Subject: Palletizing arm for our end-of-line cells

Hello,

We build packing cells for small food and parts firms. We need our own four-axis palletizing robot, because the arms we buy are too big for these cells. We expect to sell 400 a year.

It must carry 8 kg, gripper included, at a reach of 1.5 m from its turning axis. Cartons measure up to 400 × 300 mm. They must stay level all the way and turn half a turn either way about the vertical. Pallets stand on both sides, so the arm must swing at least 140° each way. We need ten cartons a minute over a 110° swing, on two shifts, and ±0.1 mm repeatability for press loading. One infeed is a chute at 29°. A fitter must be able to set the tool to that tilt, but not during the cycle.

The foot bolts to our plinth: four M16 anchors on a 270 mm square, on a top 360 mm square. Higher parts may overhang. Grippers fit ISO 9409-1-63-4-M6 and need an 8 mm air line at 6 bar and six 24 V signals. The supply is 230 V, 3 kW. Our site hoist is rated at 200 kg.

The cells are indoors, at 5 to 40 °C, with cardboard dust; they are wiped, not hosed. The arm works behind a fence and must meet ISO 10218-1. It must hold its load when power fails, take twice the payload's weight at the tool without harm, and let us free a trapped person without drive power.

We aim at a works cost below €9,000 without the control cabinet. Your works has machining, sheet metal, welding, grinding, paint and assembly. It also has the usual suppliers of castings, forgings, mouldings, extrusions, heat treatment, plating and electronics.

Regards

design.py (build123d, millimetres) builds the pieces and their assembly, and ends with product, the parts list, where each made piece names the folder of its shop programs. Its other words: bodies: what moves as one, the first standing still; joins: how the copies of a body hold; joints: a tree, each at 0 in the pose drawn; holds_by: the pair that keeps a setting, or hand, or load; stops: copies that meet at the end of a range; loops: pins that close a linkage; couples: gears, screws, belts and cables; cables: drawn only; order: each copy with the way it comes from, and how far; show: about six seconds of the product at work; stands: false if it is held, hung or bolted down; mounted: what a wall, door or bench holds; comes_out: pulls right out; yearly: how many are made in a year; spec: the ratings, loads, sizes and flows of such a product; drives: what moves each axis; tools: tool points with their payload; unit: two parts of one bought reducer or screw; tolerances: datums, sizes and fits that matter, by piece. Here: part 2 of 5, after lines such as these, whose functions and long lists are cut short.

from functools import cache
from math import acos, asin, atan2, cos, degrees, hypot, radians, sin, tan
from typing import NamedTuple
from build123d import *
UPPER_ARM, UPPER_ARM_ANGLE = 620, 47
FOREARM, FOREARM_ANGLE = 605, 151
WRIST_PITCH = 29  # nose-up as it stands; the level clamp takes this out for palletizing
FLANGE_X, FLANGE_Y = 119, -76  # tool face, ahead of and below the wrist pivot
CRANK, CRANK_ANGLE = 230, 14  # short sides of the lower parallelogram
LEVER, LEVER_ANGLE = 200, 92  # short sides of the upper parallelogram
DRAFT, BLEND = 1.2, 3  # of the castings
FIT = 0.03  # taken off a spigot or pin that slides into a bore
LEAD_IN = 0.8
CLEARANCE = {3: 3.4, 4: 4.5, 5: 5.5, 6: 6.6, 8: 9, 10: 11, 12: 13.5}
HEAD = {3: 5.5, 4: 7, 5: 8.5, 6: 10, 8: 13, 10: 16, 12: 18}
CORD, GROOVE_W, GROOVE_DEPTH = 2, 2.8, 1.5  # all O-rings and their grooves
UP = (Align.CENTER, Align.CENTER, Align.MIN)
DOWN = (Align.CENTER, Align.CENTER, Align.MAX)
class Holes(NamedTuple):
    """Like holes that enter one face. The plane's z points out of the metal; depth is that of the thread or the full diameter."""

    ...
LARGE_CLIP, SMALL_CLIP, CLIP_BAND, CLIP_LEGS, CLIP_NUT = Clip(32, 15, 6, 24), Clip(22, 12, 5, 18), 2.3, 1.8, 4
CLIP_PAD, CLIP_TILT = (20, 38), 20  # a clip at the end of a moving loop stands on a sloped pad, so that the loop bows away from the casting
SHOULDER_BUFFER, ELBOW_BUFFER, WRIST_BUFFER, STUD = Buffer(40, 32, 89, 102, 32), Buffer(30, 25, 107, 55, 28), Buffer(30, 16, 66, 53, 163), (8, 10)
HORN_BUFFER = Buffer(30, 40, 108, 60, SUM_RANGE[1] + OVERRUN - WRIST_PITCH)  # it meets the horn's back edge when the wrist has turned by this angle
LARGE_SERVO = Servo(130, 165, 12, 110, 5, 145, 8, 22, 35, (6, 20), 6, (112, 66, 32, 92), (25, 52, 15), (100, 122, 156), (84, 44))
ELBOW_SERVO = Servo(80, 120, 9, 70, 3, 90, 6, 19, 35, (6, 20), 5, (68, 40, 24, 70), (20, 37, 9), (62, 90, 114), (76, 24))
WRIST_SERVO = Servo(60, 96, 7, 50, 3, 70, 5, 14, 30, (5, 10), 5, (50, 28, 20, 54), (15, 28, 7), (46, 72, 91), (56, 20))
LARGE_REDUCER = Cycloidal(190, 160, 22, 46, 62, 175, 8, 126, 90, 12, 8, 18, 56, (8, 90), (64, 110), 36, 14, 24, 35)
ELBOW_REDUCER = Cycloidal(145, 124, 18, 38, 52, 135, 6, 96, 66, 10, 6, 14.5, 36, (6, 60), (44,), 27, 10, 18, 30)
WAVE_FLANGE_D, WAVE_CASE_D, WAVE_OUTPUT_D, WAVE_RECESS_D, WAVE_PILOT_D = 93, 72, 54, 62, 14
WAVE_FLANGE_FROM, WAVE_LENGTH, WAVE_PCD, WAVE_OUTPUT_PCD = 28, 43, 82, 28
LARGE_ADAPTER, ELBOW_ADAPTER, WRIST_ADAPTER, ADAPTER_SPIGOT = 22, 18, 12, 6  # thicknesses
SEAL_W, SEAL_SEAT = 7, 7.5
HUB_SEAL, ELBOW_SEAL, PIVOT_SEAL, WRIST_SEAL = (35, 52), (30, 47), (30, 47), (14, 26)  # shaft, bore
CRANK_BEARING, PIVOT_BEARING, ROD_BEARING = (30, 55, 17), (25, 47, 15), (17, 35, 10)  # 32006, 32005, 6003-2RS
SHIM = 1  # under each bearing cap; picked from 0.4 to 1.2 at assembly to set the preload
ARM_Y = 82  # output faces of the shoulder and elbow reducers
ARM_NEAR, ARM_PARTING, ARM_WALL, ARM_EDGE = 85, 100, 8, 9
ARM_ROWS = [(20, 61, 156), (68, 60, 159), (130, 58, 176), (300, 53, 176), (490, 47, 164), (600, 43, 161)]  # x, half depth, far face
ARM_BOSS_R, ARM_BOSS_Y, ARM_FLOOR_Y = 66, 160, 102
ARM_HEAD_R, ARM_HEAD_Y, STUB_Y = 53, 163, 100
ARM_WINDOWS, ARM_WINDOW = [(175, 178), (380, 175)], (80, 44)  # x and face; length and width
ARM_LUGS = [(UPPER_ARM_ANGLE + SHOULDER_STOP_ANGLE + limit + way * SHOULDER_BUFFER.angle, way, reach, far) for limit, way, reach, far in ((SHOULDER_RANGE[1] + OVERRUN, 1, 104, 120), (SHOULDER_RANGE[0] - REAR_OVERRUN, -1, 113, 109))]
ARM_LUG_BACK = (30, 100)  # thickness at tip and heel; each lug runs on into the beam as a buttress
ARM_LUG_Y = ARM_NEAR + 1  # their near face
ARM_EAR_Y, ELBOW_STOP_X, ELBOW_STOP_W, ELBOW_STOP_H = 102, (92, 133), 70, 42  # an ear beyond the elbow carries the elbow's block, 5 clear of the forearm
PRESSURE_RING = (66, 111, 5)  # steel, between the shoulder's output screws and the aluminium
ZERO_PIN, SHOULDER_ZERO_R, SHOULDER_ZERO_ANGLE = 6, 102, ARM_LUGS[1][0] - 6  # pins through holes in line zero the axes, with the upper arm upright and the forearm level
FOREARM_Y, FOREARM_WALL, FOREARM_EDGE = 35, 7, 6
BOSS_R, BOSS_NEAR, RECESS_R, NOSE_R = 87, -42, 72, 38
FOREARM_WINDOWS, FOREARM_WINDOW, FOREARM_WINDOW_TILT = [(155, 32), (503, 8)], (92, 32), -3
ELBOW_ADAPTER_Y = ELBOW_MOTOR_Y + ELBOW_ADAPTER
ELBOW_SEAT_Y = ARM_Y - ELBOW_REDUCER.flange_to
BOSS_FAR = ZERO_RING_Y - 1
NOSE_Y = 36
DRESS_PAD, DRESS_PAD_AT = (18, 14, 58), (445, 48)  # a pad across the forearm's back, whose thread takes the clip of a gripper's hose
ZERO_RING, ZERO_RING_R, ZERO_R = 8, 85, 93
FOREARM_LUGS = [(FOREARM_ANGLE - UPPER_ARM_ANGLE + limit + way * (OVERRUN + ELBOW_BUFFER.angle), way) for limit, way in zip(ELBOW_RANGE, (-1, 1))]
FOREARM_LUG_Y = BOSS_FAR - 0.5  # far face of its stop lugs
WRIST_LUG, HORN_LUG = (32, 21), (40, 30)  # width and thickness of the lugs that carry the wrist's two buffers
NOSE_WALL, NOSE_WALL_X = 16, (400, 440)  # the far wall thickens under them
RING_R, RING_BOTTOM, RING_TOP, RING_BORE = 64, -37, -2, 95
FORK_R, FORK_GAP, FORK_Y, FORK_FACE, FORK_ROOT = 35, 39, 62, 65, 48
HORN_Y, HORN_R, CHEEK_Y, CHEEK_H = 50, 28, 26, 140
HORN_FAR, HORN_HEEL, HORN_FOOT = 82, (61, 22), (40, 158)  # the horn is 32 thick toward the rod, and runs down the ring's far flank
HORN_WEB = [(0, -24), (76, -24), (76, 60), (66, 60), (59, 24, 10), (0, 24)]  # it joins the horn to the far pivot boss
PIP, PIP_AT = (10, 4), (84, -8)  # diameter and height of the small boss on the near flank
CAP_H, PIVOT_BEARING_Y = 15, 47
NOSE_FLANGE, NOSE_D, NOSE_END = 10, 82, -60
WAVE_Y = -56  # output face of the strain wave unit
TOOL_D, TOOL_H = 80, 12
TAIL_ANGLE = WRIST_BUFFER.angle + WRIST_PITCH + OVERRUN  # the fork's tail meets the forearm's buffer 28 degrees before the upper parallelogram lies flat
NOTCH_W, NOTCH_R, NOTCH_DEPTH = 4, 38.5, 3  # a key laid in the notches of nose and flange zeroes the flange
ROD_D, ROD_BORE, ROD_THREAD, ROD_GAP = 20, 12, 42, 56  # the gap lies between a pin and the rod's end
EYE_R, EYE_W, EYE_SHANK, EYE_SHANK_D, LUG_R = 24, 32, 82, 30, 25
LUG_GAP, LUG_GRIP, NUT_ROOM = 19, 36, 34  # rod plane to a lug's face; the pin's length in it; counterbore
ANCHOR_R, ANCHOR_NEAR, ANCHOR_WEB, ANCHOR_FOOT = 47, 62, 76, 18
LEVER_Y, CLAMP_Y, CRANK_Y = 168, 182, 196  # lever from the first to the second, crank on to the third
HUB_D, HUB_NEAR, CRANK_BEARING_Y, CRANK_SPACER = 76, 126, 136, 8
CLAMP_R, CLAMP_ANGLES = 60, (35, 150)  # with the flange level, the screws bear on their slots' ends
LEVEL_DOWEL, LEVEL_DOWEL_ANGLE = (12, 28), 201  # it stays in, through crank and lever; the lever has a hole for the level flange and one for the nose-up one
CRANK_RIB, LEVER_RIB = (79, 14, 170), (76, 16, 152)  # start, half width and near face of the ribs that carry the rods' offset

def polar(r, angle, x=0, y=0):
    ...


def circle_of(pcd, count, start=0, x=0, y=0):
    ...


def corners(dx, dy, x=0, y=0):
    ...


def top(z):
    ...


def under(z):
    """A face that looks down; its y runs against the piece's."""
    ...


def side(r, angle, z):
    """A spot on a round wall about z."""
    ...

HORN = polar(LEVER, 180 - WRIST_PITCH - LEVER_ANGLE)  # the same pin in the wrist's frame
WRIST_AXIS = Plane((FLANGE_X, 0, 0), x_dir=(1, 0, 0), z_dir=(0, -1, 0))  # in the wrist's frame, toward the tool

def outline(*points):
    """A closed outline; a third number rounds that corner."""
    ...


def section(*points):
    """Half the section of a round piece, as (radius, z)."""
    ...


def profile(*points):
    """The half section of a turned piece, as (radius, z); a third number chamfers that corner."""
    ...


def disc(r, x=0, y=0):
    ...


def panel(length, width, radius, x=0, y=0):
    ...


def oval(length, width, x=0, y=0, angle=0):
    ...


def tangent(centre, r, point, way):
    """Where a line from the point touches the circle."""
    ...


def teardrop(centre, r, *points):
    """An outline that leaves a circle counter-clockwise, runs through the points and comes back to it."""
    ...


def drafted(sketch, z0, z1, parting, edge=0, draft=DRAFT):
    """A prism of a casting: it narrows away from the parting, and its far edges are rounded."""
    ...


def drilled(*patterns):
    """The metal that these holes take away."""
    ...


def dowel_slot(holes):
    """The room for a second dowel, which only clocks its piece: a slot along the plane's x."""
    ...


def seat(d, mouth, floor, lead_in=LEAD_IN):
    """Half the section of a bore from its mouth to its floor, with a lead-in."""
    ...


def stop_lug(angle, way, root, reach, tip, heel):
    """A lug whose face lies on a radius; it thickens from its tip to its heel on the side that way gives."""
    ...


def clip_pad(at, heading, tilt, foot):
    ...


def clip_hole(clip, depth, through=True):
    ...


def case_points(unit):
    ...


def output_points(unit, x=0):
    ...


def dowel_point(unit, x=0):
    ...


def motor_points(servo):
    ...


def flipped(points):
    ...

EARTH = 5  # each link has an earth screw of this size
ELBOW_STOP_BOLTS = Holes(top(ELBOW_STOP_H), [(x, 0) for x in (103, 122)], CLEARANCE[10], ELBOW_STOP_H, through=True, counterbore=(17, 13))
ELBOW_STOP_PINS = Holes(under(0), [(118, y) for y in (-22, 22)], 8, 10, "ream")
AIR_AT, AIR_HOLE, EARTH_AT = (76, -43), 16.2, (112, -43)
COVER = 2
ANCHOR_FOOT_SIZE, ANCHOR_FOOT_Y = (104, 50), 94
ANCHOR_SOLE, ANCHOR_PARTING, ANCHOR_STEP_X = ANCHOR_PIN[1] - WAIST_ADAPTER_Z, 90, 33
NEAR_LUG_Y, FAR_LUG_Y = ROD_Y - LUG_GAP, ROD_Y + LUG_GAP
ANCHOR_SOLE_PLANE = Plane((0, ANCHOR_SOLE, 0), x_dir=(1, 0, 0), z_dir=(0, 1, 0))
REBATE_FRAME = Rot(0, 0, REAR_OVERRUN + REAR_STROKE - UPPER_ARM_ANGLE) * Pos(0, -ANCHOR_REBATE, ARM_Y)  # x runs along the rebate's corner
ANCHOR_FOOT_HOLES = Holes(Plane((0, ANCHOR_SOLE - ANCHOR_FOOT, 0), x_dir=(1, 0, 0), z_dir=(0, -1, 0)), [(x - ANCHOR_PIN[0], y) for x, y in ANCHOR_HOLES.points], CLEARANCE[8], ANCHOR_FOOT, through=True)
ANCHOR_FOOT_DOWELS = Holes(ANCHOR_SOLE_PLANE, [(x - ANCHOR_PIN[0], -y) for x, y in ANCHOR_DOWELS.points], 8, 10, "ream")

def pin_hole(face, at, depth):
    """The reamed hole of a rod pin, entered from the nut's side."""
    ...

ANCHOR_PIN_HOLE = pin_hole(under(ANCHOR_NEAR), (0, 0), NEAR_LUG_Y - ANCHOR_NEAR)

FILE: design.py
@cache
def anchor_shape():
    length, width = ANCHOR_FOOT_SIZE
    with BuildPart() as anchor:
        add(drafted(teardrop((0, 0), ANCHOR_R, (26, 80), (-26, 80)), ANCHOR_WEB, NEAR_LUG_Y - 2, ANCHOR_PARTING, 3))
        add(drafted(outline((-26, 40), (26, 40), (29, ANCHOR_SOLE - 4), (-29, ANCHOR_SOLE - 4)), ANCHOR_WEB, NEAR_LUG_Y - 2, ANCHOR_PARTING, 3))
        add(drafted(disc(30), ANCHOR_NEAR, NEAR_LUG_Y, ANCHOR_PARTING))
        fillet(anchor.edges(Select.NEW), 2)
        add(drafted(panel(length, ANCHOR_FOOT + 12, 4, 0, ANCHOR_SOLE - ANCHOR_FOOT / 2 + 4), ANCHOR_FOOT_Y - width / 2, ANCHOR_FOOT_Y + width / 2, ANCHOR_PARTING, 3))
        fillet(anchor.edges(Select.NEW), BLEND)
        split(bisect_by=ANCHOR_SOLE_PLANE, keep=Keep.BOTTOM)
    return anchor.part


def make_rod_anchor():
    with BuildPart() as anchor:
        add(anchor_shape())
        with Locations([(way * (ANCHOR_STEP_X + 15), ANCHOR_SOLE - ANCHOR_FOOT - 2, ANCHOR_FOOT_Y) for way in (1, -1)]):
            Box(30, 4, ANCHOR_FOOT_SIZE[1] + 2, mode=Mode.SUBTRACT)  # seats of the screw heads
        with Locations(REBATE_FRAME):
            Box(2 * ANCHOR_R, ANCHOR_R, NEAR_LUG_Y - ARM_Y, align=(Align.CENTER, Align.MAX, Align.MIN), mode=Mode.SUBTRACT)
        add(drilled(ANCHOR_PIN_HOLE, ANCHOR_FOOT_HOLES, ANCHOR_FOOT_DOWELS), mode=Mode.SUBTRACT)
    return anchor.part


# ---------------------------------------------------------------- upper arm

SHOULDER_RECESS, ELBOW_RECESS, ARM_PILOT_DEPTH = 112, 88, 5
ARM_EXIT, ARM_EXIT_SIZE = (528, 119), (52, 28)  # the harness leaves by the rear flank
ARM_EXIT_FLANK, ARM_TAPER = 45.2, 2.1  # where that flank lies, and its slope
ARM_CLIP_R, EAR_CLIP_ANGLE = 68, -12  # the clip on the ear
ARM_CLIPS = [((104, 0, 188), 0, CLIP_TILT), ((250, 0, ARM_ROWS[3][2]), 0, 0)]  # place, heading and tilt of the two clips that grip the shoulder's loop
ARM_CLIP_HOLES = [clip_hole(ARM_CLIPS[0], 11, False), clip_hole(ARM_CLIPS[1], ARM_WALL)]
SHOULDER_OUTPUT_HOLES = Holes(under(ARM_Y), output_points(LARGE_REDUCER), CLEARANCE[12], ARM_FLOOR_Y - ARM_Y, through=True)
SHOULDER_DOWEL = Holes(under(ARM_Y), flipped(dowel_point(LARGE_REDUCER)), 8, 10, "ream")
ELBOW_OUTPUT_HOLES = Holes(under(ARM_Y), output_points(ELBOW_REDUCER, UPPER_ARM), CLEARANCE[10], STUB_Y - ARM_Y, through=True)
ELBOW_DOWEL = Holes(under(ARM_Y), flipped(dowel_point(ELBOW_REDUCER, UPPER_ARM)), 6, 8, "ream")
ZERO_HOLE = Holes(under(ARM_NEAR), [(UPPER_ARM - ZERO_R, 0)], ZERO_PIN, ARM_WALL, "ream", True)
LUG_ZERO_HOLE = Holes(under(ARM_LUG_Y), flipped([polar(SHOULDER_ZERO_R, SHOULDER_ZERO_ANGLE)]), ZERO_PIN, ARM_LUGS[1][3] - ARM_LUG_Y, "ream", True)
ARM_EARTH_HOLE = Holes(top(ARM_ROWS[3][2]), [(292, 37)], EARTH, ARM_WALL, "tap", True)
HANDLING_HOLE = Holes(Plane((116, -58, 112), x_dir=(1, 0, 0), z_dir=(0, -1, 0)), [(0, 0)], 8, ARM_WALL + 1, "tap", True)  # hangs the bare arm for painting and fitting
EAR_HOLES = [Holes(under(ARM_Y), [(UPPER_ARM + x, y) for x, y in points], d, ARM_EAR_Y - ARM_Y, "tap", True) for points, d in ((ELBOW_STOP_BOLTS.points, 10), (flipped([polar(SMALL_CLIP.reach, EAR_CLIP_ANGLE, ARM_CLIP_R)]), SMALL_CLIP.screw))]  # stop and clip
EAR_DOWELS = Holes(under(ARM_Y), [(UPPER_ARM + x, y) for x, y in ELBOW_STOP_PINS.points], 8, 8, "ream")
# Grease that is pumped in on the motor's side passes through the reducer and leaves on its output side, by the arm's pilot
SHOULDER_OUTLET, ELBOW_OUTLET = [Holes(Plane(Pos(x, 0, 0) * side(r - 0.3, angle, ARM_Y + 8).location), [(0, 0)], 10, 11, "tap", fine=1, passage=r - 4) for x, r, angle in ((0, ARM_BOSS_R, 180), (UPPER_ARM, ARM_HEAD_R, -60))]
SHOULDER_COVER_HOLES = Holes(top(ARM_BOSS_Y), circle_of(121, 4, 45), 4, 10, "tap")
WINDOW_COVER, WINDOW_SCREWS, GROMMET_HOLE = (106, 66), (92, 52), 30  # the wrist's and the elbow's plugs pass the hole one by one, before the slit grommet goes in
WINDOW_HOLES = [Holes(top(y), corners(*WINDOW_SCREWS, x), 4, 17, "tap", True) for x, y in ARM_WINDOWS]


def arm_beam(inset=0, rows=ARM_ROWS):
    lean = tan(radians(DRAFT))
    sections = []
    for x, half, far in rows:
        half, near, far, edge = half - inset, ARM_NEAR + inset, far - inset, max(ARM_EDGE - inset, 4)
        flank = [(half - lean * (ARM_PARTING - near), near, edge), (half, ARM_PARTING), (half - lean * (far - ARM_PARTING), far, edge)]
        sections.append(Plane.YZ.offset(x) * outline(*flank, *[(-p[0], *p[1:]) for p in flank[::-1]]))
    with BuildPart() as beam:
        loft(sections, ruled=True)
    return beam.part


@cache
def arm_shape():
    with BuildPart() as arm:
        add(arm_beam())
        add(drafted(disc(ARM_BOSS_R), ARM_Y, ARM_BOSS_Y, ARM_PARTING))
        fillet(arm.edges(Select.NEW), BLEND)
        add(drafted(disc(ARM_HEAD_R, UPPER_ARM), ARM_Y, ARM_HEAD_Y, ARM_PARTING))
        fillet(arm.edges(Select.NEW), BLEND)
        add(drafted(panel(ELBOW_STOP_X[1] - 20, ELBOW_STOP_W, 8, UPPER_ARM + ELBOW_STOP_X[1] / 2 + 10), ARM_Y, ARM_EAR_Y, ARM_PARTING))
        for angle, way, reach, far in ARM_LUGS:
            add(drafted(stop_lug(angle, way, 36, reach, *ARM_LUG_BACK), ARM_LUG_Y, far, ARM_PARTING))
            fillet(arm.edges(Select.NEW), 2)
        add(clip_pad(*ARM_CLIPS[0], ARM_ROWS[1][2]))
        for x, face in ARM_WINDOWS:
            add(drafted(panel(WINDOW_COVER[0] + 2, WINDOW_COVER[1] + 2, 8, x), face - 11, face, 0))
    return arm.part


@cache
def arm_room():
    with BuildPart() as room:
        add(arm_beam(ARM_WALL))
        with Locations(((ARM_BOSS_R + UPPER_ARM - ARM_HEAD_R) / 2, 0, ARM_PARTING)):
            Box(UPPER_ARM - ARM_HEAD_R - ARM_BOSS_R - 4, 200, 200, mode=Mode.INTERSECT)
        for x, face in ARM_WINDOWS:
            extrude(top(face + 4) * oval(*ARM_WINDOW, x), amount=-30)
        extrude(Plane.XZ.offset(-20) * oval(*ARM_EXIT_SIZE, *ARM_EXIT), amount=-35)
    return room.part


def make_upper_arm():
    with BuildPart() as arm:
        add(arm_shape())
        add(arm_room(), mode=Mode.SUBTRACT)
        for x, unit, recess, mouth, floor in ((0, LARGE_REDUCER, SHOULDER_RECESS, ARM_BOSS_Y, ARM_FLOOR_Y), (UPPER_ARM, ELBOW_REDUCER, ELBOW_RECESS, ARM_HEAD_Y, STUB_Y)):
            for half in (seat(recess, mouth, floor), seat(unit.pilot, ARM_Y, ARM_Y + ARM_PILOT_DEPTH)):
                revolve(Pos(x, 0, 0) * half, Axis((x, 0, 0), (0, 0, 1)), mode=Mode.SUBTRACT)
        add(drilled(SHOULDER_OUTPUT_HOLES, SHOULDER_DOWEL, ELBOW_OUTPUT_HOLES, ELBOW_DOWEL, ZERO_HOLE, LUG_ZERO_HOLE, ARM_EARTH_HOLE, HANDLING_HOLE, *EAR_HOLES, EAR_DOWELS), mode=Mode.SUBTRACT)
        add(drilled(SHOULDER_COVER_HOLES, *WINDOW_HOLES, *ARM_CLIP_HOLES, SHOULDER_OUTLET, ELBOW_OUTLET), mode=Mode.SUBTRACT)
    return arm.part


PRESSURE_RING_HOLES = Holes(top(PRESSURE_RING[2]), output_points(LARGE_REDUCER), CLEARANCE[12], PRESSURE_RING[2], through=True)


def make_pressure_ring():
    with BuildPart() as part:
        Cylinder(PRESSURE_RING[1] / 2, PRESSURE_RING[2], align=UP)
        Hole(PRESSURE_RING[0] / 2)
        add(drilled(PRESSURE_RING_HOLES), mode=Mode.SUBTRACT)
    return part.part


def make_shoulder_cover():
    with BuildPart() as cover:
        with BuildSketch():
            Circle(ARM_BOSS_R - 1)
            with Locations(SHOULDER_COVER_HOLES.points):
                Circle(CLEARANCE[4] / 2, mode=Mode.SUBTRACT)
        extrude(amount=COVER)
    return cover.part


def make_window_cover():
    with BuildPart() as cover:
        with BuildSketch():
            RectangleRounded(*WINDOW_COVER, 7)
            Circle(GROMMET_HOLE / 2, mode=Mode.SUBTRACT)
            with Locations(corners(*WINDOW_SCREWS)):
                Circle(CLEARANCE[4] / 2, mode=Mode.SUBTRACT)
        extrude(amount=COVER)
    return cover.part


# ---------------------------------------------------------------- forearm

ELBOW_CAVITY, ELBOW_FLANGE_BORE = (100, 15), 147
MOTOR_PAD_R, RECESS_FLOOR = 54, ELBOW_ADAPTER_Y + 2
ELBOW_CASE_HOLES = Holes(top(ELBOW_SEAT_Y), case_points(ELBOW_REDUCER), 6, 14, "tap")
ELBOW_MOTOR_HOLES = Holes(under(ELBOW_ADAPTER_Y), motor_points(ELBOW_SERVO), 6, 10, "tap")  # blind, for the grease lies behind them
ELBOW_DRAIN = Holes(side(BOSS_R - 0.5, -107, 21), [(0, 0)], 10, 11, "tap", fine=1, passage=40)  # empties the motor's side; it stays shut while grease is pumped
ELBOW_INLET = Holes(side(BOSS_R - 0.5, 125, 21), [(0, 0)], 6, 8, "tap", passage=40)
PIVOT_SET_HOLE = Holes(Plane((FOREARM, NOSE_R, 0), x_dir=(1, 0, 0), z_dir=(0, 1, 0)), [(0, 0)], 8, NOSE_R - 10, "tap", True)
DRESS_HOLE = Holes(Plane((DRESS_PAD_AT[0], DRESS_PAD_AT[1] + DRESS_PAD[1] / 2, 0), x_dir=(1, 0, 0), z_dir=(0, 1, 0)), [(0, 0)], 5, 7, "tap")
HORN_BACK = Vector(tangent(HORN, HORN_R - 2, HORN_HEEL, -1)) - Vector(HORN_HEEL)
HORN_BACK_ANGLE, HORN_BACK_OFFSET = degrees(atan2(HORN_BACK.Y, HORN_BACK.X)), HORN_BACK.normalized().cross(Vector(HORN_HEEL)).Z
# The wrist's two stops, each as a frame whose x runs along the face that meets the buffer, the buffer, its lug and the lug's far face
WRIST_STOPS = [(Pos(FOREARM, 0, 0) * Rot(0, 0, WRIST_BUFFER.angle) * Pos(WRIST_BUFFER.r, 0, 0), WRIST_BUFFER, WRIST_LUG, FOREARM_LUG_Y),
               (Pos(FOREARM, 0, 0) * Rot(0, 0, HORN_BUFFER.angle + HORN_BACK_ANGLE) * Pos(HORN_BUFFER.r, HORN_BACK_OFFSET, 0) * Rot(0, 0, 180), HORN_BUFFER, HORN_LUG, HORN_BUFFER.y + HORN_BUFFER.d / 2)]
WRIST_BUFFER_HOLES = [Holes(Plane(frame * Pos(0, -buffer.length, buffer.y) * Rot(DRAFT - 90, 0, 0)), [(0, 0)], STUD[0], lug[1], "tap", True) for frame, buffer, lug, _ in WRIST_STOPS]
RING_DOWELS = Holes(top(BOSS_FAR), circle_of(159, 2), 5, 8, "ream")  # they clock the zero ring
FOREARM_CLIPS = [((256, 2, FOREARM_Y + 6), 20, CLIP_TILT), ((388, 12, FOREARM_Y + 6), 0, -CLIP_TILT)]  # place, heading and tilt; the harness runs along the far face
CABLE_PORT, CABLE_PORT_AT = (72, 34), (325, 12)  # in the far wall, clear of the elbow stop's sweep; the elbow motor's plugs pass it
PLUG_WAY, PLUG_WAY_Y = (56, 34), -9  # on from the beam into the motor's recess
FOREARM_CLIP_HOLES = [clip_hole(clip, 15) for clip in FOREARM_CLIPS]
FOREARM_EARTH_HOLE = Holes(top(FOREARM_Y), [(335, 43)], EARTH, FOREARM_WALL, "tap", True)


def forearm_outline(inset=0):
    with BuildSketch() as flank:
        with BuildLine():
            back = Polyline((400, inset - 30), (FOREARM - 8, inset - 30), (FOREARM - 8, 36.5 - inset), (30, 83 - inset), (30, inset - 61))
            TangentArc(back @ 0, back @ 1, tangent=(-1, 0))
        make_face()
    return flank.sketch


@cache
def forearm_shape():
    with BuildPart() as forearm:
        add(drafted(forearm_outline(), -FOREARM_Y, FOREARM_Y, 0, FOREARM_EDGE))
        revolve(section((0, BOSS_NEAR), (BOSS_R - 8, BOSS_NEAR, 2), (BOSS_R - 0.8, -FOREARM_Y + 5, 6), (BOSS_R, 0), (BOSS_R - 1.3, BOSS_FAR), (0, BOSS_FAR)), Axis.Z)
        add(drafted(disc(NOSE_R, FOREARM), -NOSE_Y, NOSE_Y, 0))
        fillet(forearm.edges(Select.NEW), BLEND)
        add(drafted(panel(*DRESS_PAD[:2], 4, *DRESS_PAD_AT), -DRESS_PAD[2] / 2, DRESS_PAD[2] / 2, 0, 3))
        add([clip_pad(*clip, FOREARM_Y - 2) for clip in FOREARM_CLIPS])
        for angle, way in FOREARM_LUGS:
            add(drafted(stop_lug(angle, way, 60, ELBOW_BUFFER.r + ELBOW_BUFFER.d / 2 + 1, 14, 44), 0, FOREARM_LUG_Y, 0))
        for frame, buffer, (width, thickness), far in WRIST_STOPS:
            add(drafted(frame * panel(width, thickness, 3, 0, buffer.y * tan(radians(DRAFT)) - buffer.length - thickness / 2), 0, far, 0))
        fillet(forearm.edges(Select.NEW), BLEND)
        add(drafted(disc(RECESS_R + 1), BOSS_NEAR - 1, RECESS_FLOOR, BOSS_NEAR - 1, 4, 1.5), mode=Mode.SUBTRACT)
        fillet(forearm.edges(Select.NEW), 2)
        add(drafted(disc(MOTOR_PAD_R), ELBOW_ADAPTER_Y, RECESS_FLOOR + 1, RECESS_FLOOR + 1))
    return forearm.part


@cache
def forearm_room():
    half = FOREARM_Y - FOREARM_WALL
    with BuildPart() as room:
        extrude(forearm_outline(FOREARM_WALL), amount=half, both=True)
        with Locations(((BOSS_R + FOREARM - NOSE_R) / 2, 0, 0)):
            Box(FOREARM - NOSE_R - BOSS_R - 4, 200, 200, mode=Mode.INTERSECT)
        fillet(room.edges().filter_by(lambda edge: edge.bounding_box().size.Z < 0.01), 4)
        thin, thick = (NOSE_WALL_X[0], half + 1), (NOSE_WALL_X[1], FOREARM_Y - NOSE_WALL)
        extrude(Plane.XZ * outline(thin, thick, (FOREARM, thick[1]), (FOREARM, thin[1])), amount=BOSS_R, both=True, mode=Mode.SUBTRACT)
        for (x, y), through in zip(FOREARM_WINDOWS, (True, False)):
            extrude(oval(*FOREARM_WINDOW, x, y, FOREARM_WINDOW_TILT), amount=-FOREARM_Y - 2, both=through)
        extrude(oval(*CABLE_PORT, *CABLE_PORT_AT), amount=FOREARM_Y + 2)
        extrude(Plane.YZ.offset(MOTOR_PAD_R + 2) * panel(*PLUG_WAY, 10, 0, PLUG_WAY_Y), amount=BOSS_R + 10 - MOTOR_PAD_R)
    return room.part


def make_forearm():
    case_end = ARM_Y - ELBOW_REDUCER.case_to - 1
    with BuildPart() as forearm:
        add(forearm_shape())
        add(forearm_room(), mode=Mode.SUBTRACT)
        for half in (seat(ELBOW_FLANGE_BORE, BOSS_FAR, ELBOW_SEAT_Y), seat(ELBOW_REDUCER.case_d, ELBOW_SEAT_Y, case_end), seat(ELBOW_CAVITY[0], case_end, ELBOW_CAVITY[1], 0.2), seat(ELBOW_SERVO.pilot, ELBOW_ADAPTER_Y, case_end)):
            revolve(half, Axis.Z, mode=Mode.SUBTRACT)
        with Locations((FOREARM, 0, 0)):
            Hole(PIVOT_BEARING[0] / 2)
        add(drilled(ELBOW_CASE_HOLES, ELBOW_MOTOR_HOLES, ELBOW_DRAIN, ELBOW_INLET, PIVOT_SET_HOLE, *FOREARM_CLIP_HOLES, FOREARM_EARTH_HOLE, *WRIST_BUFFER_HOLES, RING_DOWELS, DRESS_HOLE), mode=Mode.SUBTRACT)
    return forearm.part


ZERO_RING_HOLES = [Holes(top(ZERO_RING), case_points(ELBOW_REDUCER), CLEARANCE[6], ZERO_RING, through=True),
                   *[Holes(top(ZERO_RING), points, d, ZERO_RING, "ream", True) for points, d in (([(0, -ZERO_R)], ZERO_PIN), (RING_DOWELS.points[:1], RING_DOWELS.d))]]
ZERO_RING_SLOT = ZERO_RING_HOLES[-1]._replace(points=RING_DOWELS.points[1:])


def zero_ring_flat():
    with BuildSketch() as flat:
        Circle(ZERO_RING_R)
        add(panel(20, 40, 4, 0, 11 - ZERO_R))
        Circle(ELBOW_REDUCER.case_d / 2 + 0.4, mode=Mode.SUBTRACT)
    return flat.sketch


def make_zero_ring():
    with BuildPart() as ring:
        extrude(zero_ring_flat(), amount=ZERO_RING)
        add(drilled(*ZERO_RING_HOLES), mode=Mode.SUBTRACT)
        add(dowel_slot(ZERO_RING_SLOT), mode=Mode.SUBTRACT)
    return ring.part


# ---------------------------------------------------------------- wrist

WRIST_SOLE, WRIST_TURN = WRIST_AXIS.offset(-RING_BOTTOM), Axis(WRIST_AXIS.origin, WRIST_AXIS.z_dir)
NOSE_PCD, PIVOT_CAP_PCD = 111, 59

NOSE_HOLES = Holes(WRIST_SOLE, circle_of(NOSE_PCD, 6), 5, 13, "tap")
PIVOT_CAP_HOLES = [Holes(face, circle_of(PIVOT_CAP_PCD, 4, 45), 5, 12, "tap") for face in (top(FORK_FACE), under(-FORK_FACE))]
HORN_PIN_HOLE = pin_hole(under(HORN_Y - 2), (HORN[0], -HORN[1]), NEAR_LUG_Y - HORN_Y + 2)
BRACKET_HOLES = Holes(top(HORN_FAR), [(64, -15), (80, -15)], 5, 10, "tap")  # for the tool bracket
WRIST_EARTH_HOLE = Holes(top(HORN_FAR), [(49, -22)], EARTH, 10, "tap")
PLUG_WINDOW, PLUG_WINDOW_Y = (72, 26), 67  # centred on the motor's two plugs, 5 clear all round
TAIL_REACH = WRIST_BUFFER.r + WRIST_BUFFER.d / 2


@cache
def wrist_shape():
    height = RING_TOP - RING_BOTTOM
    with BuildPart() as cheek:
        revolve(WRIST_AXIS * section((HORN_Y + 1, height / 2), (RING_R - 1, height / 2), (RING_R - 1, -CHEEK_H), (HORN_Y + 1, -CHEEK_H)), WRIST_TURN)
        extrude(top(CHEEK_Y) * outline((FLANGE_X + 15, -height / 2), (FLANGE_X + RING_R + 8, -height / 2), (FLANGE_X + 15, CHEEK_H - 10)), amount=FORK_Y - CHEEK_Y, mode=Mode.INTERSECT)
    with BuildPart() as wrist:
        revolve(WRIST_AXIS * section((0, -RING_TOP - 2), (RING_R, -RING_TOP, 3), (RING_R, -RING_BOTTOM), (0, -RING_BOTTOM)), WRIST_TURN)
        add(cheek.part)
        add(drafted(outline((0, RING_BOTTOM + 3), (FLANGE_X, RING_BOTTOM + 3), (FLANGE_X, RING_TOP - 1), (0, RING_TOP + 3)), -FORK_Y, FORK_Y, 0))
        add(drafted(disc(FORK_R + 1), -FORK_FACE, FORK_FACE, 0))
        add(drafted(teardrop(HORN, HORN_R - 2, HORN_HEEL, (HORN_FOOT[0], HORN_HEEL[1]), *[(x, RING_BOTTOM + 6) for x in HORN_FOOT]), HORN_Y, HORN_FAR, 0, 2))
        add(drafted(outline(*HORN_WEB), FORK_GAP, FORK_Y + 1, 0))
        add(drafted(disc(HORN_R, *HORN), HORN_Y - 2, NEAR_LUG_Y, 0))
        extrude(top(HORN_Y - 1) * oval(*PLUG_WINDOW, FLANGE_X, PLUG_WINDOW_Y, 90), amount=HORN_FAR - HORN_Y + 2, mode=Mode.SUBTRACT)
        fillet(wrist.edges(Select.NEW), BLEND / 2)
        extrude(Plane.XZ * outline((-FORK_R - 5, -FORK_GAP), (FORK_ROOT, -FORK_GAP, 6), (FORK_ROOT, FORK_GAP, 6), (-FORK_R - 5, FORK_GAP)), amount=FORK_R + 5, both=True, mode=Mode.SUBTRACT)
        add(drafted(disc(PIP[0] / 2, *PIP_AT), -FORK_Y - PIP[1], 1 - FORK_Y, 0, 2, 5))
        add(drafted(Rot(0, 0, TAIL_ANGLE) * outline((0, 0), (TAIL_REACH, 0, 4), (TAIL_REACH, 12, 4), (FORK_R, 32, 20), (0, FORK_R)), FORK_GAP, FORK_Y, 0))
    return wrist.part


def make_wrist():
    with BuildPart() as wrist:
        add(wrist_shape())
        revolve(WRIST_AXIS * seat(RING_BORE, -RING_BOTTOM, -RING_TOP - 4), WRIST_TURN, mode=Mode.SUBTRACT)
        for way in (1, -1):
            revolve(seat(PIVOT_BEARING[1], way * FORK_FACE, 0), Axis.Z, mode=Mode.SUBTRACT)
        add(drilled(NOSE_HOLES, *PIVOT_CAP_HOLES, HORN_PIN_HOLE, BRACKET_HOLES, WRIST_EARTH_HOLE), mode=Mode.SUBTRACT)
    return wrist.part


# ---------------------------------------------------------------- bell crank, level lever and rods

CRANK_CAP_PCD, SLOT_W, HUB_SEAT_Y = 66, 11, LEVER_Y - 2
HUB_RIB_D, PIVOT_ABUTMENT = 49, 41  # bores that clear the cages of the 32006 and the 32005
CRANK_CAP_HOLES = Holes(top(CRANK_Y), circle_of(CRANK_CAP_PCD, 4, 45), 5, 10, "tap")
CRANK_PIN_HOLE = pin_hole(top(CRANK_Y), (CRANK, 0), CRANK_Y - FAR_LUG_Y)
LEVER_PIN_HOLE = pin_hole(top(CLAMP_Y), (LEVER, 0), CLAMP_Y - FAR_LUG_Y)
CLAMP_HOLES = Holes(top(CLAMP_Y), [polar(CLAMP_R, angle) for angle in CLAMP_ANGLES], 10, CLAMP_Y - LEVER_Y, "tap", True)
LEVELLED, SLOT_PLAY = CRANK_ANGLE - LEVER_ANGLE - WRIST_PITCH, degrees((SLOT_W - CLAMP_HOLES.d) / 2 / CLAMP_R)  # the lever's working place in the crank's frame
CLAMP_SLOTS = [(LEVELLED + angle + SLOT_PLAY, WRIST_PITCH - 2 * SLOT_PLAY) for angle in CLAMP_ANGLES]  # start and length
LEVER_LEVEL_HOLES = Holes(top(CLAMP_Y), [polar(CLAMP_R, LEVEL_DOWEL_ANGLE - pitch) for pitch in (0, WRIST_PITCH)], LEVEL_DOWEL[0], CLAMP_Y - LEVER_Y, "ream", True)
CRANK_LEVEL_HOLE = Holes(top(CRANK_Y), [polar(CLAMP_R, LEVELLED + LEVEL_DOWEL_ANGLE)], LEVEL_DOWEL[0], CRANK_Y - CLAMP_Y, "ream", True)
SECTOR_R, SECTOR, COLLAR_R = CLAMP_R + 14, (LEVELLED + 8, LEVELLED + LEVEL_DOWEL_ANGLE + 16), 50


def belt(r0, r1, length):
    """The outline round two circles on the x axis."""
    angle = degrees(acos((r0 - r1) / length))
    with BuildSketch() as sketch:
        with BuildLine():
            Line(polar(r0, -angle), polar(r1, -angle, length))
            ThreePointArc(polar(r1, -angle, length), (length + r1, 0), polar(r1, angle, length))
            Line(polar(r1, angle, length), polar(r0, angle))
            ThreePointArc(polar(r0, angle), (-r0, 0), polar(r0, -angle))
        make_face()
    return sketch.sketch


def sector():
    with BuildSketch() as sketch:
        with BuildLine():
            rim = CenterArc((0, 0), SECTOR_R, SECTOR[0], SECTOR[1] - SECTOR[0])
            Polyline(rim @ 1, (0, 0), rim @ 0)
        make_face()
        fillet(sketch.vertices().sort_by_distance((0, 0, 0))[1:], 8)
    return sketch.sketch


def arm_rib(rib, length, back):
    start, half, near = rib
    return drafted(oval(length - start + 2 * half, 2 * half, (length + start) / 2), near, back, back, BLEND, 2)


@cache
def crank_shape():
    with BuildPart() as crank:
        add(drafted(belt(HUB_D / 2, LUG_R - 6, CRANK), CLAMP_Y + 2, CRANK_Y, CRANK_Y, draft=2))
        add(drafted(sector(), CLAMP_Y, CRANK_Y, CRANK_Y, draft=2))
        fillet(crank.edges(Select.NEW), 2)
        add(drafted(disc(COLLAR_R - 6), CLAMP_Y, CRANK_Y, CRANK_Y, draft=2))
        revolve(section((0, HUB_NEAR), (HUB_D / 2 - 3, HUB_NEAR, 2), (HUB_D / 2 - 2, HUB_SEAT_Y - 2), ((HUB_D - FIT) / 2, HUB_SEAT_Y), ((HUB_D - FIT) / 2, CLAMP_Y), (0, CLAMP_Y)), Axis.Z)
        add(drafted(disc(LUG_R, CRANK), FAR_LUG_Y, CRANK_Y, CRANK_Y))
        fillet(crank.edges(Select.NEW), BLEND)
        add(arm_rib(CRANK_RIB, CRANK, CRANK_Y))
    return crank.part


def make_crank():
    with BuildPart() as crank:
        add(crank_shape())
        revolve(seat(CRANK_BEARING[1], CRANK_Y, CRANK_BEARING_Y), Axis.Z, mode=Mode.SUBTRACT)
        revolve(seat(HUB_SEAL[1], HUB_NEAR, HUB_NEAR + SEAL_SEAT), Axis.Z, mode=Mode.SUBTRACT)
        Hole(HUB_RIB_D / 2)
        with BuildSketch(top(CLAMP_Y - 1)):
            for start, length in CLAMP_SLOTS:
                SlotArc(Edge.make_circle(CLAMP_R, start_angle=start, end_angle=start + length), SLOT_W)
        extrude(amount=CRANK_Y - CLAMP_Y + 2, mode=Mode.SUBTRACT)
        add(drilled(CRANK_CAP_HOLES, CRANK_PIN_HOLE, CRANK_LEVEL_HOLE), mode=Mode.SUBTRACT)
    return crank.part


@cache
def lever_shape():
    with BuildPart() as lever:
        add(drafted(belt(COLLAR_R - 1, LUG_R - 6, LEVER), LEVER_Y, CLAMP_Y, CLAMP_Y, draft=2))
        for angle in CLAMP_ANGLES:
            add(drafted(Rot(0, 0, angle) * belt(COLLAR_R - 12, 15, CLAMP_R), LEVER_Y, CLAMP_Y, CLAMP_Y, draft=2))
        add(drafted(Rot(0, 0, LEVEL_DOWEL_ANGLE - WRIST_PITCH / 2) * panel(SECTOR_R, CLAMP_R, 14, SECTOR_R / 2), LEVER_Y, CLAMP_Y, CLAMP_Y, draft=2))
        add(drafted(disc(LUG_R, LEVER), FAR_LUG_Y, CLAMP_Y, CLAMP_Y))
        fillet(lever.edges(Select.NEW), BLEND)
        add(arm_rib(LEVER_RIB, LEVER, CLAMP_Y))
        fillet(lever.edges(Select.NEW), 2)
    return lever.part


def make_level_lever():
    with BuildPart() as lever:
        add(lever_shape())
        revolve(seat(HUB_D, CLAMP_Y, LEVER_Y - 1), Axis.Z, mode=Mode.SUBTRACT)
        add(drilled(CLAMP_HOLES, LEVER_PIN_HOLE, LEVER_LEVEL_HOLES), mode=Mode.SUBTRACT)
    return lever.part


EYE_SHOULDER_D, CIRCLIP_GROOVE = 29, (37, 1.6)
# Each rod has a coarse and a fine thread, so that turning it in place sets its length by 1 mm a turn
COARSE_EYE = Holes(Plane.YZ.offset(EYE_SHANK), [(0, 0)], ROD_D, EYE_SHANK - ROD_GAP + 6, "tap")
FINE_EYE = COARSE_EYE._replace(fine=1.5)
WITNESS_HOLE = Holes(top(EYE_SHANK_D / 2), [(ROD_GAP + 8, 0)], 5, EYE_SHANK_D, through=True)  # the rod's thread must cover it


@cache
def eye_shape():
    with BuildPart() as eye:
        add(drafted(disc(EYE_R), -EYE_W / 2, EYE_W / 2, 0, draft=2))
        revolve(outline((12, 0), (EYE_SHANK, 0), (EYE_SHANK, EYE_SHANK_D / 2), (40, EYE_SHANK_D / 2, 10), (30, 12, 6), (12, 12)), Axis.X)
    return eye.part


def make_rod_eye(tapping):
    width = ROD_BEARING[2]
    with BuildPart() as eye:
        add(eye_shape())
        revolve(seat(ROD_BEARING[1], EYE_W / 2, -width), Axis.Z, mode=Mode.SUBTRACT)
        Hole(EYE_SHOULDER_D / 2)
        with Locations((0, 0, width)):
            Cylinder(CIRCLIP_GROOVE[0] / 2, CIRCLIP_GROOVE[1], align=UP, mode=Mode.SUBTRACT)
        add(drilled(tapping, WITNESS_HOLE), mode=Mode.SUBTRACT)
    return eye.part


def rod_profile(length):
    end = length - ROD_GAP
    return profile((ROD_BORE / 2, ROD_GAP), (ROD_D / 2, ROD_GAP, 1), (ROD_D / 2, end, 1), (ROD_BORE / 2, end))


def make_rod(length):
    with BuildPart() as rod:
        revolve(section(*rod_profile(length)), Axis.Z)
    return rod.part


# A rod pin's origin is in the rod's plane; its head is at +z.
PIN_HEAD, PIN_THREAD, PIN_END = (22, 5), 12, -LUG_GAP - LUG_GRIP - 20
PIN_SOCKET = (8, 8)  # across flats and depth: a hexagon key holds the pin while its nut is turned
PIN_PILOT = Holes(top(ROD_BEARING[2] + PIN_HEAD[1]), [(0, 0)], PIN_SOCKET[0] + 0.2, PIN_SOCKET[1] + 2)
PIN_D, PIN_SHOULDER = ROD_BEARING[0] - 0.01, 2 - LUG_GAP - LUG_GRIP
ROD_PIN = profile((0, PIN_END), (PIN_THREAD / 2, PIN_END, 1.2), (PIN_THREAD / 2, PIN_SHOULDER), (PIN_D / 2, PIN_SHOULDER, LEAD_IN), (PIN_D / 2, ROD_BEARING[2]), (PIN_HEAD[0] / 2, ROD_BEARING[2]),
                  (PIN_HEAD[0] / 2, ROD_BEARING[2] + PIN_HEAD[1], 0.5), (0, ROD_BEARING[2] + PIN_HEAD[1]))


def make_rod_pin():
    with BuildPart() as pin:
        revolve(section(*ROD_PIN), Axis.Z)
        add(drilled(PIN_PILOT), mode=Mode.SUBTRACT)
        extrude(PIN_PILOT.plane * hexagon(PIN_SOCKET[0]), amount=-PIN_SOCKET[1], mode=Mode.SUBTRACT)
    return pin.part


def spacer_profile(bore, outside, length):
    return profile((bore / 2 + FIT, 0), (outside / 2, 0, 0.3), (outside / 2, length, 0.3), (bore / 2 + FIT, length, 0.3))


ROD_SPACER = spacer_profile(ROD_BEARING[0], PIN_HEAD[0], LUG_GAP - ROD_BEARING[2])
HUB_SPACER = spacer_profile(CRANK_BEARING[0], 36, CRANK_SPACER)  # one between the cones, and one that keeps the nut off the cage
SEAL_SLEEVE = spacer_profile(*(PIVOT_BEARING[0], PIVOT_SEAL[0]), PIVOT_BEARING_Y - NOSE_Y)


def make_spacer(half_section):
    with BuildPart() as spacer:
        revolve(section(*half_section), Axis.Z)
    return spacer.part


# ---------------------------------------------------------------- pivots

STUB_FLANGE, STUB_ROOT, STUB_D, STUB_PITCH = 10, 2, CRANK_BEARING[0] - 0.02, 1.5
CRANK_SHIM_Y = CRANK_BEARING_Y + 2 * CRANK_BEARING[2] + CRANK_SPACER
STUB_NUT_Y = CRANK_SHIM_Y + CRANK_SPACER
STUB_END = STUB_NUT_Y + 9
STUB_SHAFT = profile((0, STUB_Y), ((ELBOW_RECESS - FIT) / 2, STUB_Y, LEAD_IN), ((ELBOW_RECESS - FIT) / 2, STUB_Y + STUB_FLANGE, 0.5), (HUB_SEAL[0] / 2, STUB_Y + STUB_FLANGE, STUB_ROOT), (HUB_SEAL[0] / 2, CRANK_BEARING_Y, LEAD_IN),
                     (STUB_D / 2, CRANK_BEARING_Y), (STUB_D / 2, STUB_END, 1), (0, STUB_END))
STUB_HOLES = Holes(top(STUB_Y + STUB_FLANGE), output_points(ELBOW_REDUCER), CLEARANCE[10], STUB_FLANGE, through=True)


def make_stub_shaft():
    with BuildPart() as shaft:
        revolve(section(*STUB_SHAFT), Axis.Z)
        add(drilled(STUB_HOLES), mode=Mode.SUBTRACT)
    return shaft.part


def cap_profile(outside, height, bearing, spigot, bore, room):
    """A bearing cap that lies on z = 0; its spigot preloads the outer ring through a shim."""
    return profile((0, room), (bore / 2, room), (bore / 2, -spigot, 0.5), ((bearing - FIT) / 2, -spigot, LEAD_IN), ((bearing - FIT) / 2, 0), (outside / 2, 0, 0.5), (outside / 2, height, 1.5), (0, height))


CRANK_CAP_H = 7
CRANK_CAP = cap_profile(HUB_D + 2, CRANK_CAP_H, CRANK_BEARING[1], CRANK_Y - CRANK_SHIM_Y - SHIM, HUB_RIB_D, STUB_END + 2 - CRANK_Y)
CRANK_CAP_BOLTS = Holes(top(CRANK_CAP_H), CRANK_CAP_HOLES.points, CLEARANCE[5], CRANK_CAP_H, through=True)
PIVOT_CAP = cap_profile(2 * FORK_R + 2, CAP_H, PIVOT_BEARING[1], FORK_FACE - PIVOT_BEARING_Y - PIVOT_BEARING[2] - SHIM, PIVOT_ABUTMENT, 3.5)
SUNK_M5 = (9.5, 5.5)
PIVOT_CAP_BOLTS = Holes(top(CAP_H), PIVOT_CAP_HOLES[0].points, CLEARANCE[5], CAP_H, through=True, counterbore=SUNK_M5)
WRIST_CLIP_ANGLE = -115  # the far cap carries the harness's last clip, on the pivot's axis
CAP_CLIP_HOLE = Holes(top(CAP_H), [polar(SMALL_CLIP.reach, WRIST_CLIP_ANGLE)], SMALL_CLIP.screw, 7.5, "tap")
CAP_GREASE_HOLE = Holes(side(FORK_R + 0.6, 90, 7), [(0, 0)], 10, 11, "tap", fine=1, passage=24)  # a plug in each cap's rim lets grease in to the bearing


def make_cap(half_section, *holes):
    with BuildPart() as cap:
        revolve(section(*half_section), Axis.Z)
        add(drilled(*holes), mode=Mode.SUBTRACT)
    return cap.part


PIVOT_D, PIVOT_END, PIVOT_GROOVE = PIVOT_BEARING[0] - 0.02, PIVOT_BEARING_Y + PIVOT_BEARING[2] + 1, (21, 9)
PIVOT_SHAFT = profile((0, -PIVOT_END), (PIVOT_D / 2, -PIVOT_END, 1), (PIVOT_D / 2, -PIVOT_GROOVE[1] / 2), (PIVOT_GROOVE[0] / 2, -PIVOT_GROOVE[1] / 2), (PIVOT_GROOVE[0] / 2, PIVOT_GROOVE[1] / 2), (PIVOT_D / 2, PIVOT_GROOVE[1] / 2),
                      (PIVOT_D / 2, PIVOT_END, 1), (0, PIVOT_END))


def make_pivot_shaft():
    with BuildPart() as shaft:
        revolve(section(*PIVOT_SHAFT), Axis.Z)
    return shaft.part


# ---------------------------------------------------------------- motor adapters: z = 0 is the motor's face, z runs along its shaft

GROOVE_LAND, FLANGE_CORNER = 1.4, 1.27  # the second is a motor flange's size over its corners, as a share of its frame


def adapter_profile(servo, outside, thickness, spigot, seal):
    recess, groove, end, r = servo.pilot_h + 0.5, thickness + GROOVE_LAND, thickness + ADAPTER_SPIGOT, (spigot - FIT) / 2
    return profile((servo.pilot / 2, 0, 0.5), (outside / 2, 0, 0.5), (outside / 2, thickness, 0.5), (r, thickness), (r, groove), (spigot / 2 - GROOVE_DEPTH, groove), (spigot / 2 - GROOVE_DEPTH, groove + GROOVE_W),
                   (r, groove + GROOVE_W), (r, end, LEAD_IN), (seal[1] / 2 - 2.5, end, 0.5), (seal[1] / 2 - 2.5, recess + SEAL_SEAT), (seal[1] / 2, recess + SEAL_SEAT), (seal[1] / 2, recess, LEAD_IN), (servo.pilot / 2, recess))


LARGE_ADAPTER_D, ELBOW_ADAPTER_D = 165, 104
LARGE_ADAPTER_PROFILE = adapter_profile(LARGE_SERVO, LARGE_ADAPTER_D, LARGE_ADAPTER, LARGE_SERVO.pilot, HUB_SEAL)
ELBOW_ADAPTER_PROFILE = adapter_profile(ELBOW_SERVO, ELBOW_ADAPTER_D, ELBOW_ADAPTER, ELBOW_SERVO.pilot, ELBOW_SEAL)
WRIST_ADAPTER_PROFILE = adapter_profile(WRIST_SERVO, WAVE_FLANGE_D, WRIST_ADAPTER, WAVE_RECESS_D, WRIST_SEAL)
WAVE_POINTS = [polar(WAVE_PCD / 2, 90 * k + way * 15) for k in range(4) for way in (1, -1)]
LARGE_ADAPTER_HOLES = Holes(under(0), motor_points(LARGE_SERVO), CLEARANCE[8], LARGE_ADAPTER, through=True)
ADAPTER_INLET = Holes(side(LARGE_SERVO.frame / 2, 0, 17), [(0, 0)], 6, 8, "tap", passage=44)
ELBOW_ADAPTER_HOLES = Holes(under(0), motor_points(ELBOW_SERVO), CLEARANCE[6], ELBOW_ADAPTER, through=True)
WRIST_ADAPTER_HOLES = [Holes(under(0), WAVE_POINTS, CLEARANCE[5], WRIST_ADAPTER, through=True), Holes(under(0), motor_points(WRIST_SERVO), 5, WRIST_ADAPTER, "tap", True)]


def make_large_adapter():
    with BuildPart() as adapter:
        revolve(section(*LARGE_ADAPTER_PROFILE), Axis.Z)
        Box(LARGE_SERVO.frame, LARGE_SERVO.frame, 4 * LARGE_ADAPTER, mode=Mode.INTERSECT)
        add(drilled(LARGE_ADAPTER_HOLES, ADAPTER_INLET), mode=Mode.SUBTRACT)
    return adapter.part


def make_elbow_adapter():
    with BuildPart() as adapter:
        revolve(section(*ELBOW_ADAPTER_PROFILE), Axis.Z)
        split(bisect_by=Plane.YZ.offset(ELBOW_SERVO.frame / 2), keep=Keep.BOTTOM)  # the motor's plugs pass this flat
        add(drilled(ELBOW_ADAPTER_HOLES), mode=Mode.SUBTRACT)
    return adapter.part


def make_wrist_adapter():
    with BuildPart() as adapter:
        revolve(section(*WRIST_ADAPTER_PROFILE), Axis.Z)
        add(drilled(*WRIST_ADAPTER_HOLES), mode=Mode.SUBTRACT)
    return adapter.part


# ---------------------------------------------------------------- wrist nose and tool flange: z runs toward the tool

NOSE_TOP, NOSE_FACE = -WAVE_Y - WAVE_FLANGE_FROM, NOSE_FLANGE - RING_BOTTOM
WRIST_NOSE = profile((WAVE_CASE_D / 2, NOSE_TOP, LEAD_IN), ((RING_BORE - FIT) / 2, NOSE_TOP, LEAD_IN), ((RING_BORE - FIT) / 2, -RING_BOTTOM), (RING_R, -RING_BOTTOM), (RING_R, NOSE_FACE, 2), (NOSE_D / 2, NOSE_FACE),
                     (NOSE_D / 2, -NOSE_END, 1), (WAVE_CASE_D / 2, -NOSE_END, 0.5))
NOSE_BOLTS = Holes(top(NOSE_FACE), NOSE_HOLES.points, CLEARANCE[5], NOSE_FLANGE, through=True, counterbore=SUNK_M5)
WAVE_TAPS = Holes(under(NOSE_TOP), WAVE_POINTS, 5, 10, "tap")


def zero_notch(z):
    """On the far side, from z toward the tool."""
    with BuildPart() as notch:
        extrude(top(z) * oval(12, NOTCH_W, 0, NOTCH_R + 6, 90), amount=NOTCH_DEPTH)
    return notch.part


def make_wrist_nose():
    with BuildPart() as nose:
        revolve(section(*WRIST_NOSE), Axis.Z)
        add(zero_notch(-NOSE_END - NOTCH_DEPTH), mode=Mode.SUBTRACT)
        add(drilled(NOSE_BOLTS, WAVE_TAPS), mode=Mode.SUBTRACT)
    return nose.part


TOOL_PCD, TOOL_RECESS, TOOL_PILOT_H = 63, (40, 6), 3  # tool face to ISO 9409-1-63-4-M6
# The pilot centres the flange, and a diamond pin that is pressed into it on the bench clocks it
WAVE_DOWEL_ANGLE, DIAMOND_PIN = 30, (6, 4, 1)  # lengths of its shank and head, and width of its two lands
WAVE_DOWEL = (4, [polar(21, WAVE_DOWEL_ANGLE)])
TOOL_FLOOR = -FLANGE_Y - TOOL_RECESS[1]
TOOL_FLANGE = profile((0, -WAVE_Y - TOOL_PILOT_H), ((WAVE_PILOT_D - FIT) / 2, -WAVE_Y - TOOL_PILOT_H, 0.5), ((WAVE_PILOT_D - FIT) / 2, -WAVE_Y), (WAVE_OUTPUT_D / 2, -WAVE_Y, 0.5), (WAVE_OUTPUT_D / 2, -FLANGE_Y - TOOL_H),
                      (TOOL_D / 2, -FLANGE_Y - TOOL_H, 1), (TOOL_D / 2, -FLANGE_Y, 1), (TOOL_RECESS[0] / 2, -FLANGE_Y, 0.5), (TOOL_RECESS[0] / 2, TOOL_FLOOR), (0, TOOL_FLOOR))
TOOL_HOLES = [Holes(top(-FLANGE_Y), circle_of(TOOL_PCD, 4, 45), 6, TOOL_H, "tap", True), Holes(top(-FLANGE_Y), [(TOOL_PCD / 2, 0)], 6, TOOL_H, "ream", True)]
TOOL_BOLTS = Holes(top(TOOL_FLOOR), circle_of(WAVE_OUTPUT_PCD, 6), CLEARANCE[5], TOOL_FLOOR + WAVE_Y, through=True, counterbore=SUNK_M5)
TOOL_DOWEL = Holes(under(-WAVE_Y), flipped(WAVE_DOWEL[1]), WAVE_DOWEL[0], DIAMOND_PIN[0], "ream")


def make_tool_flange():
    with BuildPart() as flange:
        revolve(section(*TOOL_FLANGE), Axis.Z)
        add(zero_notch(-FLANGE_Y - TOOL_H), mode=Mode.SUBTRACT)
        add(drilled(*TOOL_HOLES, TOOL_BOLTS, TOOL_DOWEL), mode=Mode.SUBTRACT)
    return flange.part


# The tool bracket's foot lies on z = 0, with x and y as in the wrist.
TOOL_BRACKET_X, TOOL_BRACKET_Y, TOOL_BRACKET_H, TOOL_SHEET, BEND_R = (56, 97), (-29, 21), 42, 3, 3
TOOL_PORTS = [(-16, 28), (8, 28)]  # signal socket and air union, as y and z


def make_tool_bracket():
    (heel, front), (low, high) = TOOL_BRACKET_X, TOOL_BRACKET_Y
    with BuildPart() as bracket:
        extrude(Plane.XZ.offset(-high) * outline((heel, 0), (front, 0, BEND_R + TOOL_SHEET), (front, TOOL_BRACKET_H), (front - TOOL_SHEET, TOOL_BRACKET_H), (front - TOOL_SHEET, TOOL_SHEET, BEND_R), (heel, TOOL_SHEET)), amount=high - low)
        fillet(bracket.edges().filter_by(Axis.Z).group_by(Axis.X)[0] + bracket.edges().filter_by(Axis.X).group_by(Axis.Z)[-1], 4)
        with Locations(BRACKET_HOLES.points):
            Hole(CLEARANCE[5] / 2, 2 * TOOL_SHEET)
        with Locations(Plane.YZ.offset(front)), Locations(TOOL_PORTS):
            Hole(AIR_HOLE / 2, 2 * TOOL_SHEET)
    return bracket.part


# ---------------------------------------------------------------- bought: servo motors, z = 0 is the flange's face

RUN = 0.04  # running play inside bought units
KEYWAY = {6: (3.5, 2.8), 5: (3, 2.3)}  # DIN 6885 depths in shaft and hub
LARGE_SOCKET, ELBOW_SOCKET, SMALL_SOCKET = (32, 1.5, 10), (17, 1, 7), (12, 1, 6)  # thread, pitch, length
LARGE_PLUG, ELBOW_PLUG, SMALL_PLUG = (36, 46, 18), (21, 26, 12), (16, 24, 10)  # diameter, length, outlet
SOCKET_THREADS = {LARGE_SERVO: LARGE_SOCKET, ELBOW_SERVO: ELBOW_SOCKET, WRIST_SERVO: SMALL_SOCKET}
# Power and encoder sockets on each motor's +x side: where the plug seats, y, z
SERVO_SOCKETS = {LARGE_SERVO: [(79, 0, -104), (60, 0, -187)], ELBOW_SERVO: [(42, -12, -39), (42, 12, -39)], WRIST_SERVO: [(32, 0, -46), (32, 0, -90)]}
BRAKE_HOUSING_Z = -85  # the large motor is square again from here


def ring(bore, outside, z0, z1, edge=0.3):
    with BuildPart() as part:
        revolve(section(*profile((bore / 2, z0), (outside / 2, z0, edge), (outside / 2, z1, edge), (bore / 2, z1))), Axis.Z)
    return part.part


def servo_outline(servo, inset=0, notched=True):
    with BuildSketch() as frame:
        Rectangle(servo.frame - 2 * inset, servo.frame - 2 * inset)
        Circle(FLANGE_CORNER * servo.frame / 2 - inset, mode=Mode.INTERSECT)
        if notched:
            room = HEAD[servo.bolt] + 2
            with Locations(circle_of(servo.pcd + 1.4 * room, 4, 45)):
                RectangleRounded(2 * room, 2 * room, room / 2, mode=Mode.SUBTRACT)
    return frame.sketch


def servo_bearings(servo):
    """Where the front and the rear bearing begin."""
    return -4 - servo.bearing[2], 5 - servo.brake[1]


def servo_key_z(servo):
    return servo.shaft_l - 0.5 - servo.key[1] / 2


def make_servo_housing(servo):
    (front, rear), (bore, outside, width), end = servo_bearings(servo), servo.bearing, -servo.length - servo.cover[1]
    thread, _, thread_l = SOCKET_THREADS[servo]
    with BuildPart() as housing:
        extrude(servo_outline(servo, notched=False), amount=-servo.flange)
        extrude(top(-servo.flange) * servo_outline(servo, 1), amount=servo.flange - servo.length)
        Cylinder((servo.pilot - FIT) / 2, servo.pilot_h, align=UP)
        if servo is LARGE_SERVO:
            extrude(top(BRAKE_HOUSING_Z) * servo_outline(servo, notched=False), amount=-servo.length - BRAKE_HOUSING_Z)
            chamfer(housing.faces().sort_by(Axis.Z)[0].edges(), 2)
            revolve(section((0, -servo.length), (servo.cover[0] / 2, -servo.length), (servo.cover[0] / 2, end, 8), (0, end)), Axis.Z)
            with Locations(top(-servo.flange)), Locations(motor_points(servo)):
                Cylinder(HEAD[servo.bolt] / 2 + 0.5, servo.length, align=DOWN, mode=Mode.SUBTRACT)
        else:
            extrude(top(-servo.length) * servo_outline(servo, 2), amount=-servo.cover[1])
            chamfer(housing.faces().sort_by(Axis.Z)[0].edges(), 1)
        for x, y, z in SERVO_SOCKETS[servo]:
            extrude(Plane.YZ.offset(x) * disc(thread / 2 + 2, y, z), amount=20 - x)
            extrude(Plane.YZ.offset(x) * disc(thread / 2, y, z), amount=thread_l)
        walls = [(bore + 6, servo.pilot_h + 1, front + width), (outside, front + width, front - 1), (servo.stator[0], front - 1, rear + width + 1), (outside, rear + width + 1, rear), (bore + 6, rear, 1 - servo.brake[1]),
                 (servo.brake[0], 1 - servo.brake[1], -servo.brake[2]), (bore, -servo.brake[2], -servo.length), (servo.cover[0] * 0.7, -servo.length, end + 3)]
        revolve(section((0, servo.pilot_h + 1), *[(d / 2, z) for d, *ends in walls for z in ends], (0, end + 3)), Axis.Z, mode=Mode.SUBTRACT)
        with Locations(motor_points(servo)):
            Hole(CLEARANCE[servo.bolt] / 2, servo.flange)
    return housing.part


def make_servo_stator(servo):
    outside, bore, start, end = servo.stator
    with BuildPart() as stator:
        revolve(section((bore / 2, -start), (bore / 2 + 2, -start), (bore / 2 + 2, 4 - start, 2), (outside / 2 - 3, 4 - start, 2), (outside / 2 - 3, -start), (outside / 2, -start), (outside / 2, -end), (outside / 2 - 3, -end),
                        (outside / 2 - 3, -end - 4, 2), (bore / 2 + 2, -end - 4, 2), (bore / 2 + 2, -end), (bore / 2, -end)), Axis.Z)
    return stator.part


def make_servo_rotor(servo):
    (front, rear), (bore, _, width), (key_w, key_l) = servo_bearings(servo), servo.bearing, servo.key
    steps = [(servo.shaft, servo.shaft_l, 0), (bore - RUN, 0, front - RUN), (bore + 5, front - RUN, -servo.stator[2]), (servo.stator[1] - 1, -servo.stator[2], -servo.stator[3]), (bore + 5, -servo.stator[3], rear + width + RUN),
             (bore - RUN, rear + width + RUN, 1 - servo.brake[2]), (8, 1 - servo.brake[2], -servo.length - 8)]
    with BuildPart() as rotor:
        revolve(section((0, servo.shaft_l), *[(d / 2, z) for d, *ends in steps for z in ends], (0, -servo.length - 8)), Axis.Z)
        chamfer(rotor.edges().sort_by(Axis.Z)[-1], 0.5)
        extrude(Plane.YZ.offset(servo.shaft / 2 - KEYWAY[key_w][0]) * oval(key_l, key_w, 0, servo_key_z(servo), 90), amount=key_w, mode=Mode.SUBTRACT)
        add(drilled(servo_end_hole(servo)), mode=Mode.SUBTRACT)
    return rotor.part


def servo_end_hole(servo):
    return Holes(top(servo.shaft_l), [(0, 0)], servo.end_screw, 12 if servo is WRIST_SERVO else 18, "tap")


def make_servo_bearing(servo):
    return ring(*servo.bearing[:2], 0, servo.bearing[2])


def make_servo_brake(servo):
    outside, start, end = servo.brake
    with BuildPart() as brake:
        add(ring(servo.bearing[0] + 1, outside, -end, -start))
        for z in (3, 6):  # pressure plate, friction disc and armature
            add(ring(outside - 6, outside + 2, -start - z - 0.6, -start - z, 0.1), mode=Mode.SUBTRACT)
    return brake.part


def make_servo_encoder(servo):
    with BuildPart() as encoder:
        with Locations((0, 0, -servo.length)):
            Cylinder(servo.cover[0] * 0.3, servo.cover[1] - 6, align=DOWN)
            Cylinder(4.1, 9, align=DOWN, mode=Mode.SUBTRACT)
    return encoder.part


def make_motor_plug(plug, socket, angled=True):
    """It seats on z = 0; an angled one lets its cable out toward +x."""
    d, length, outlet = plug
    with BuildPart() as part:
        revolve(section(*profile((socket[0] / 2, 0), (d / 2, 0, 0.5), (d / 2, length / 3), (d / 2 - 1, length / 3), (d / 2 - 1, length / 3 + 2), (d / 2 - 0.3, length / 3 + 2), (d / 2 - 0.3, length, 1), (0, length), (0, socket[2] + 0.5),
                                 (socket[0] / 2, socket[2] + 0.5))), Axis.Z)
        if angled:
            extrude(Plane.YZ * disc(outlet / 2, 0, length - d / 2), amount=0.75 * d)
        else:
            Cylinder(outlet / 2, 1.4 * length, align=UP)
            Cylinder(socket[0] / 2, socket[2] + 0.5, align=UP, mode=Mode.SUBTRACT)
    return part.part


# ---------------------------------------------------------------- bought: reducers, z = 0 is the output face; teeth, lobes and rollers are left off

ECCENTRIC, GEAR_W, PINION_SEAT = 1.2, 9, 44
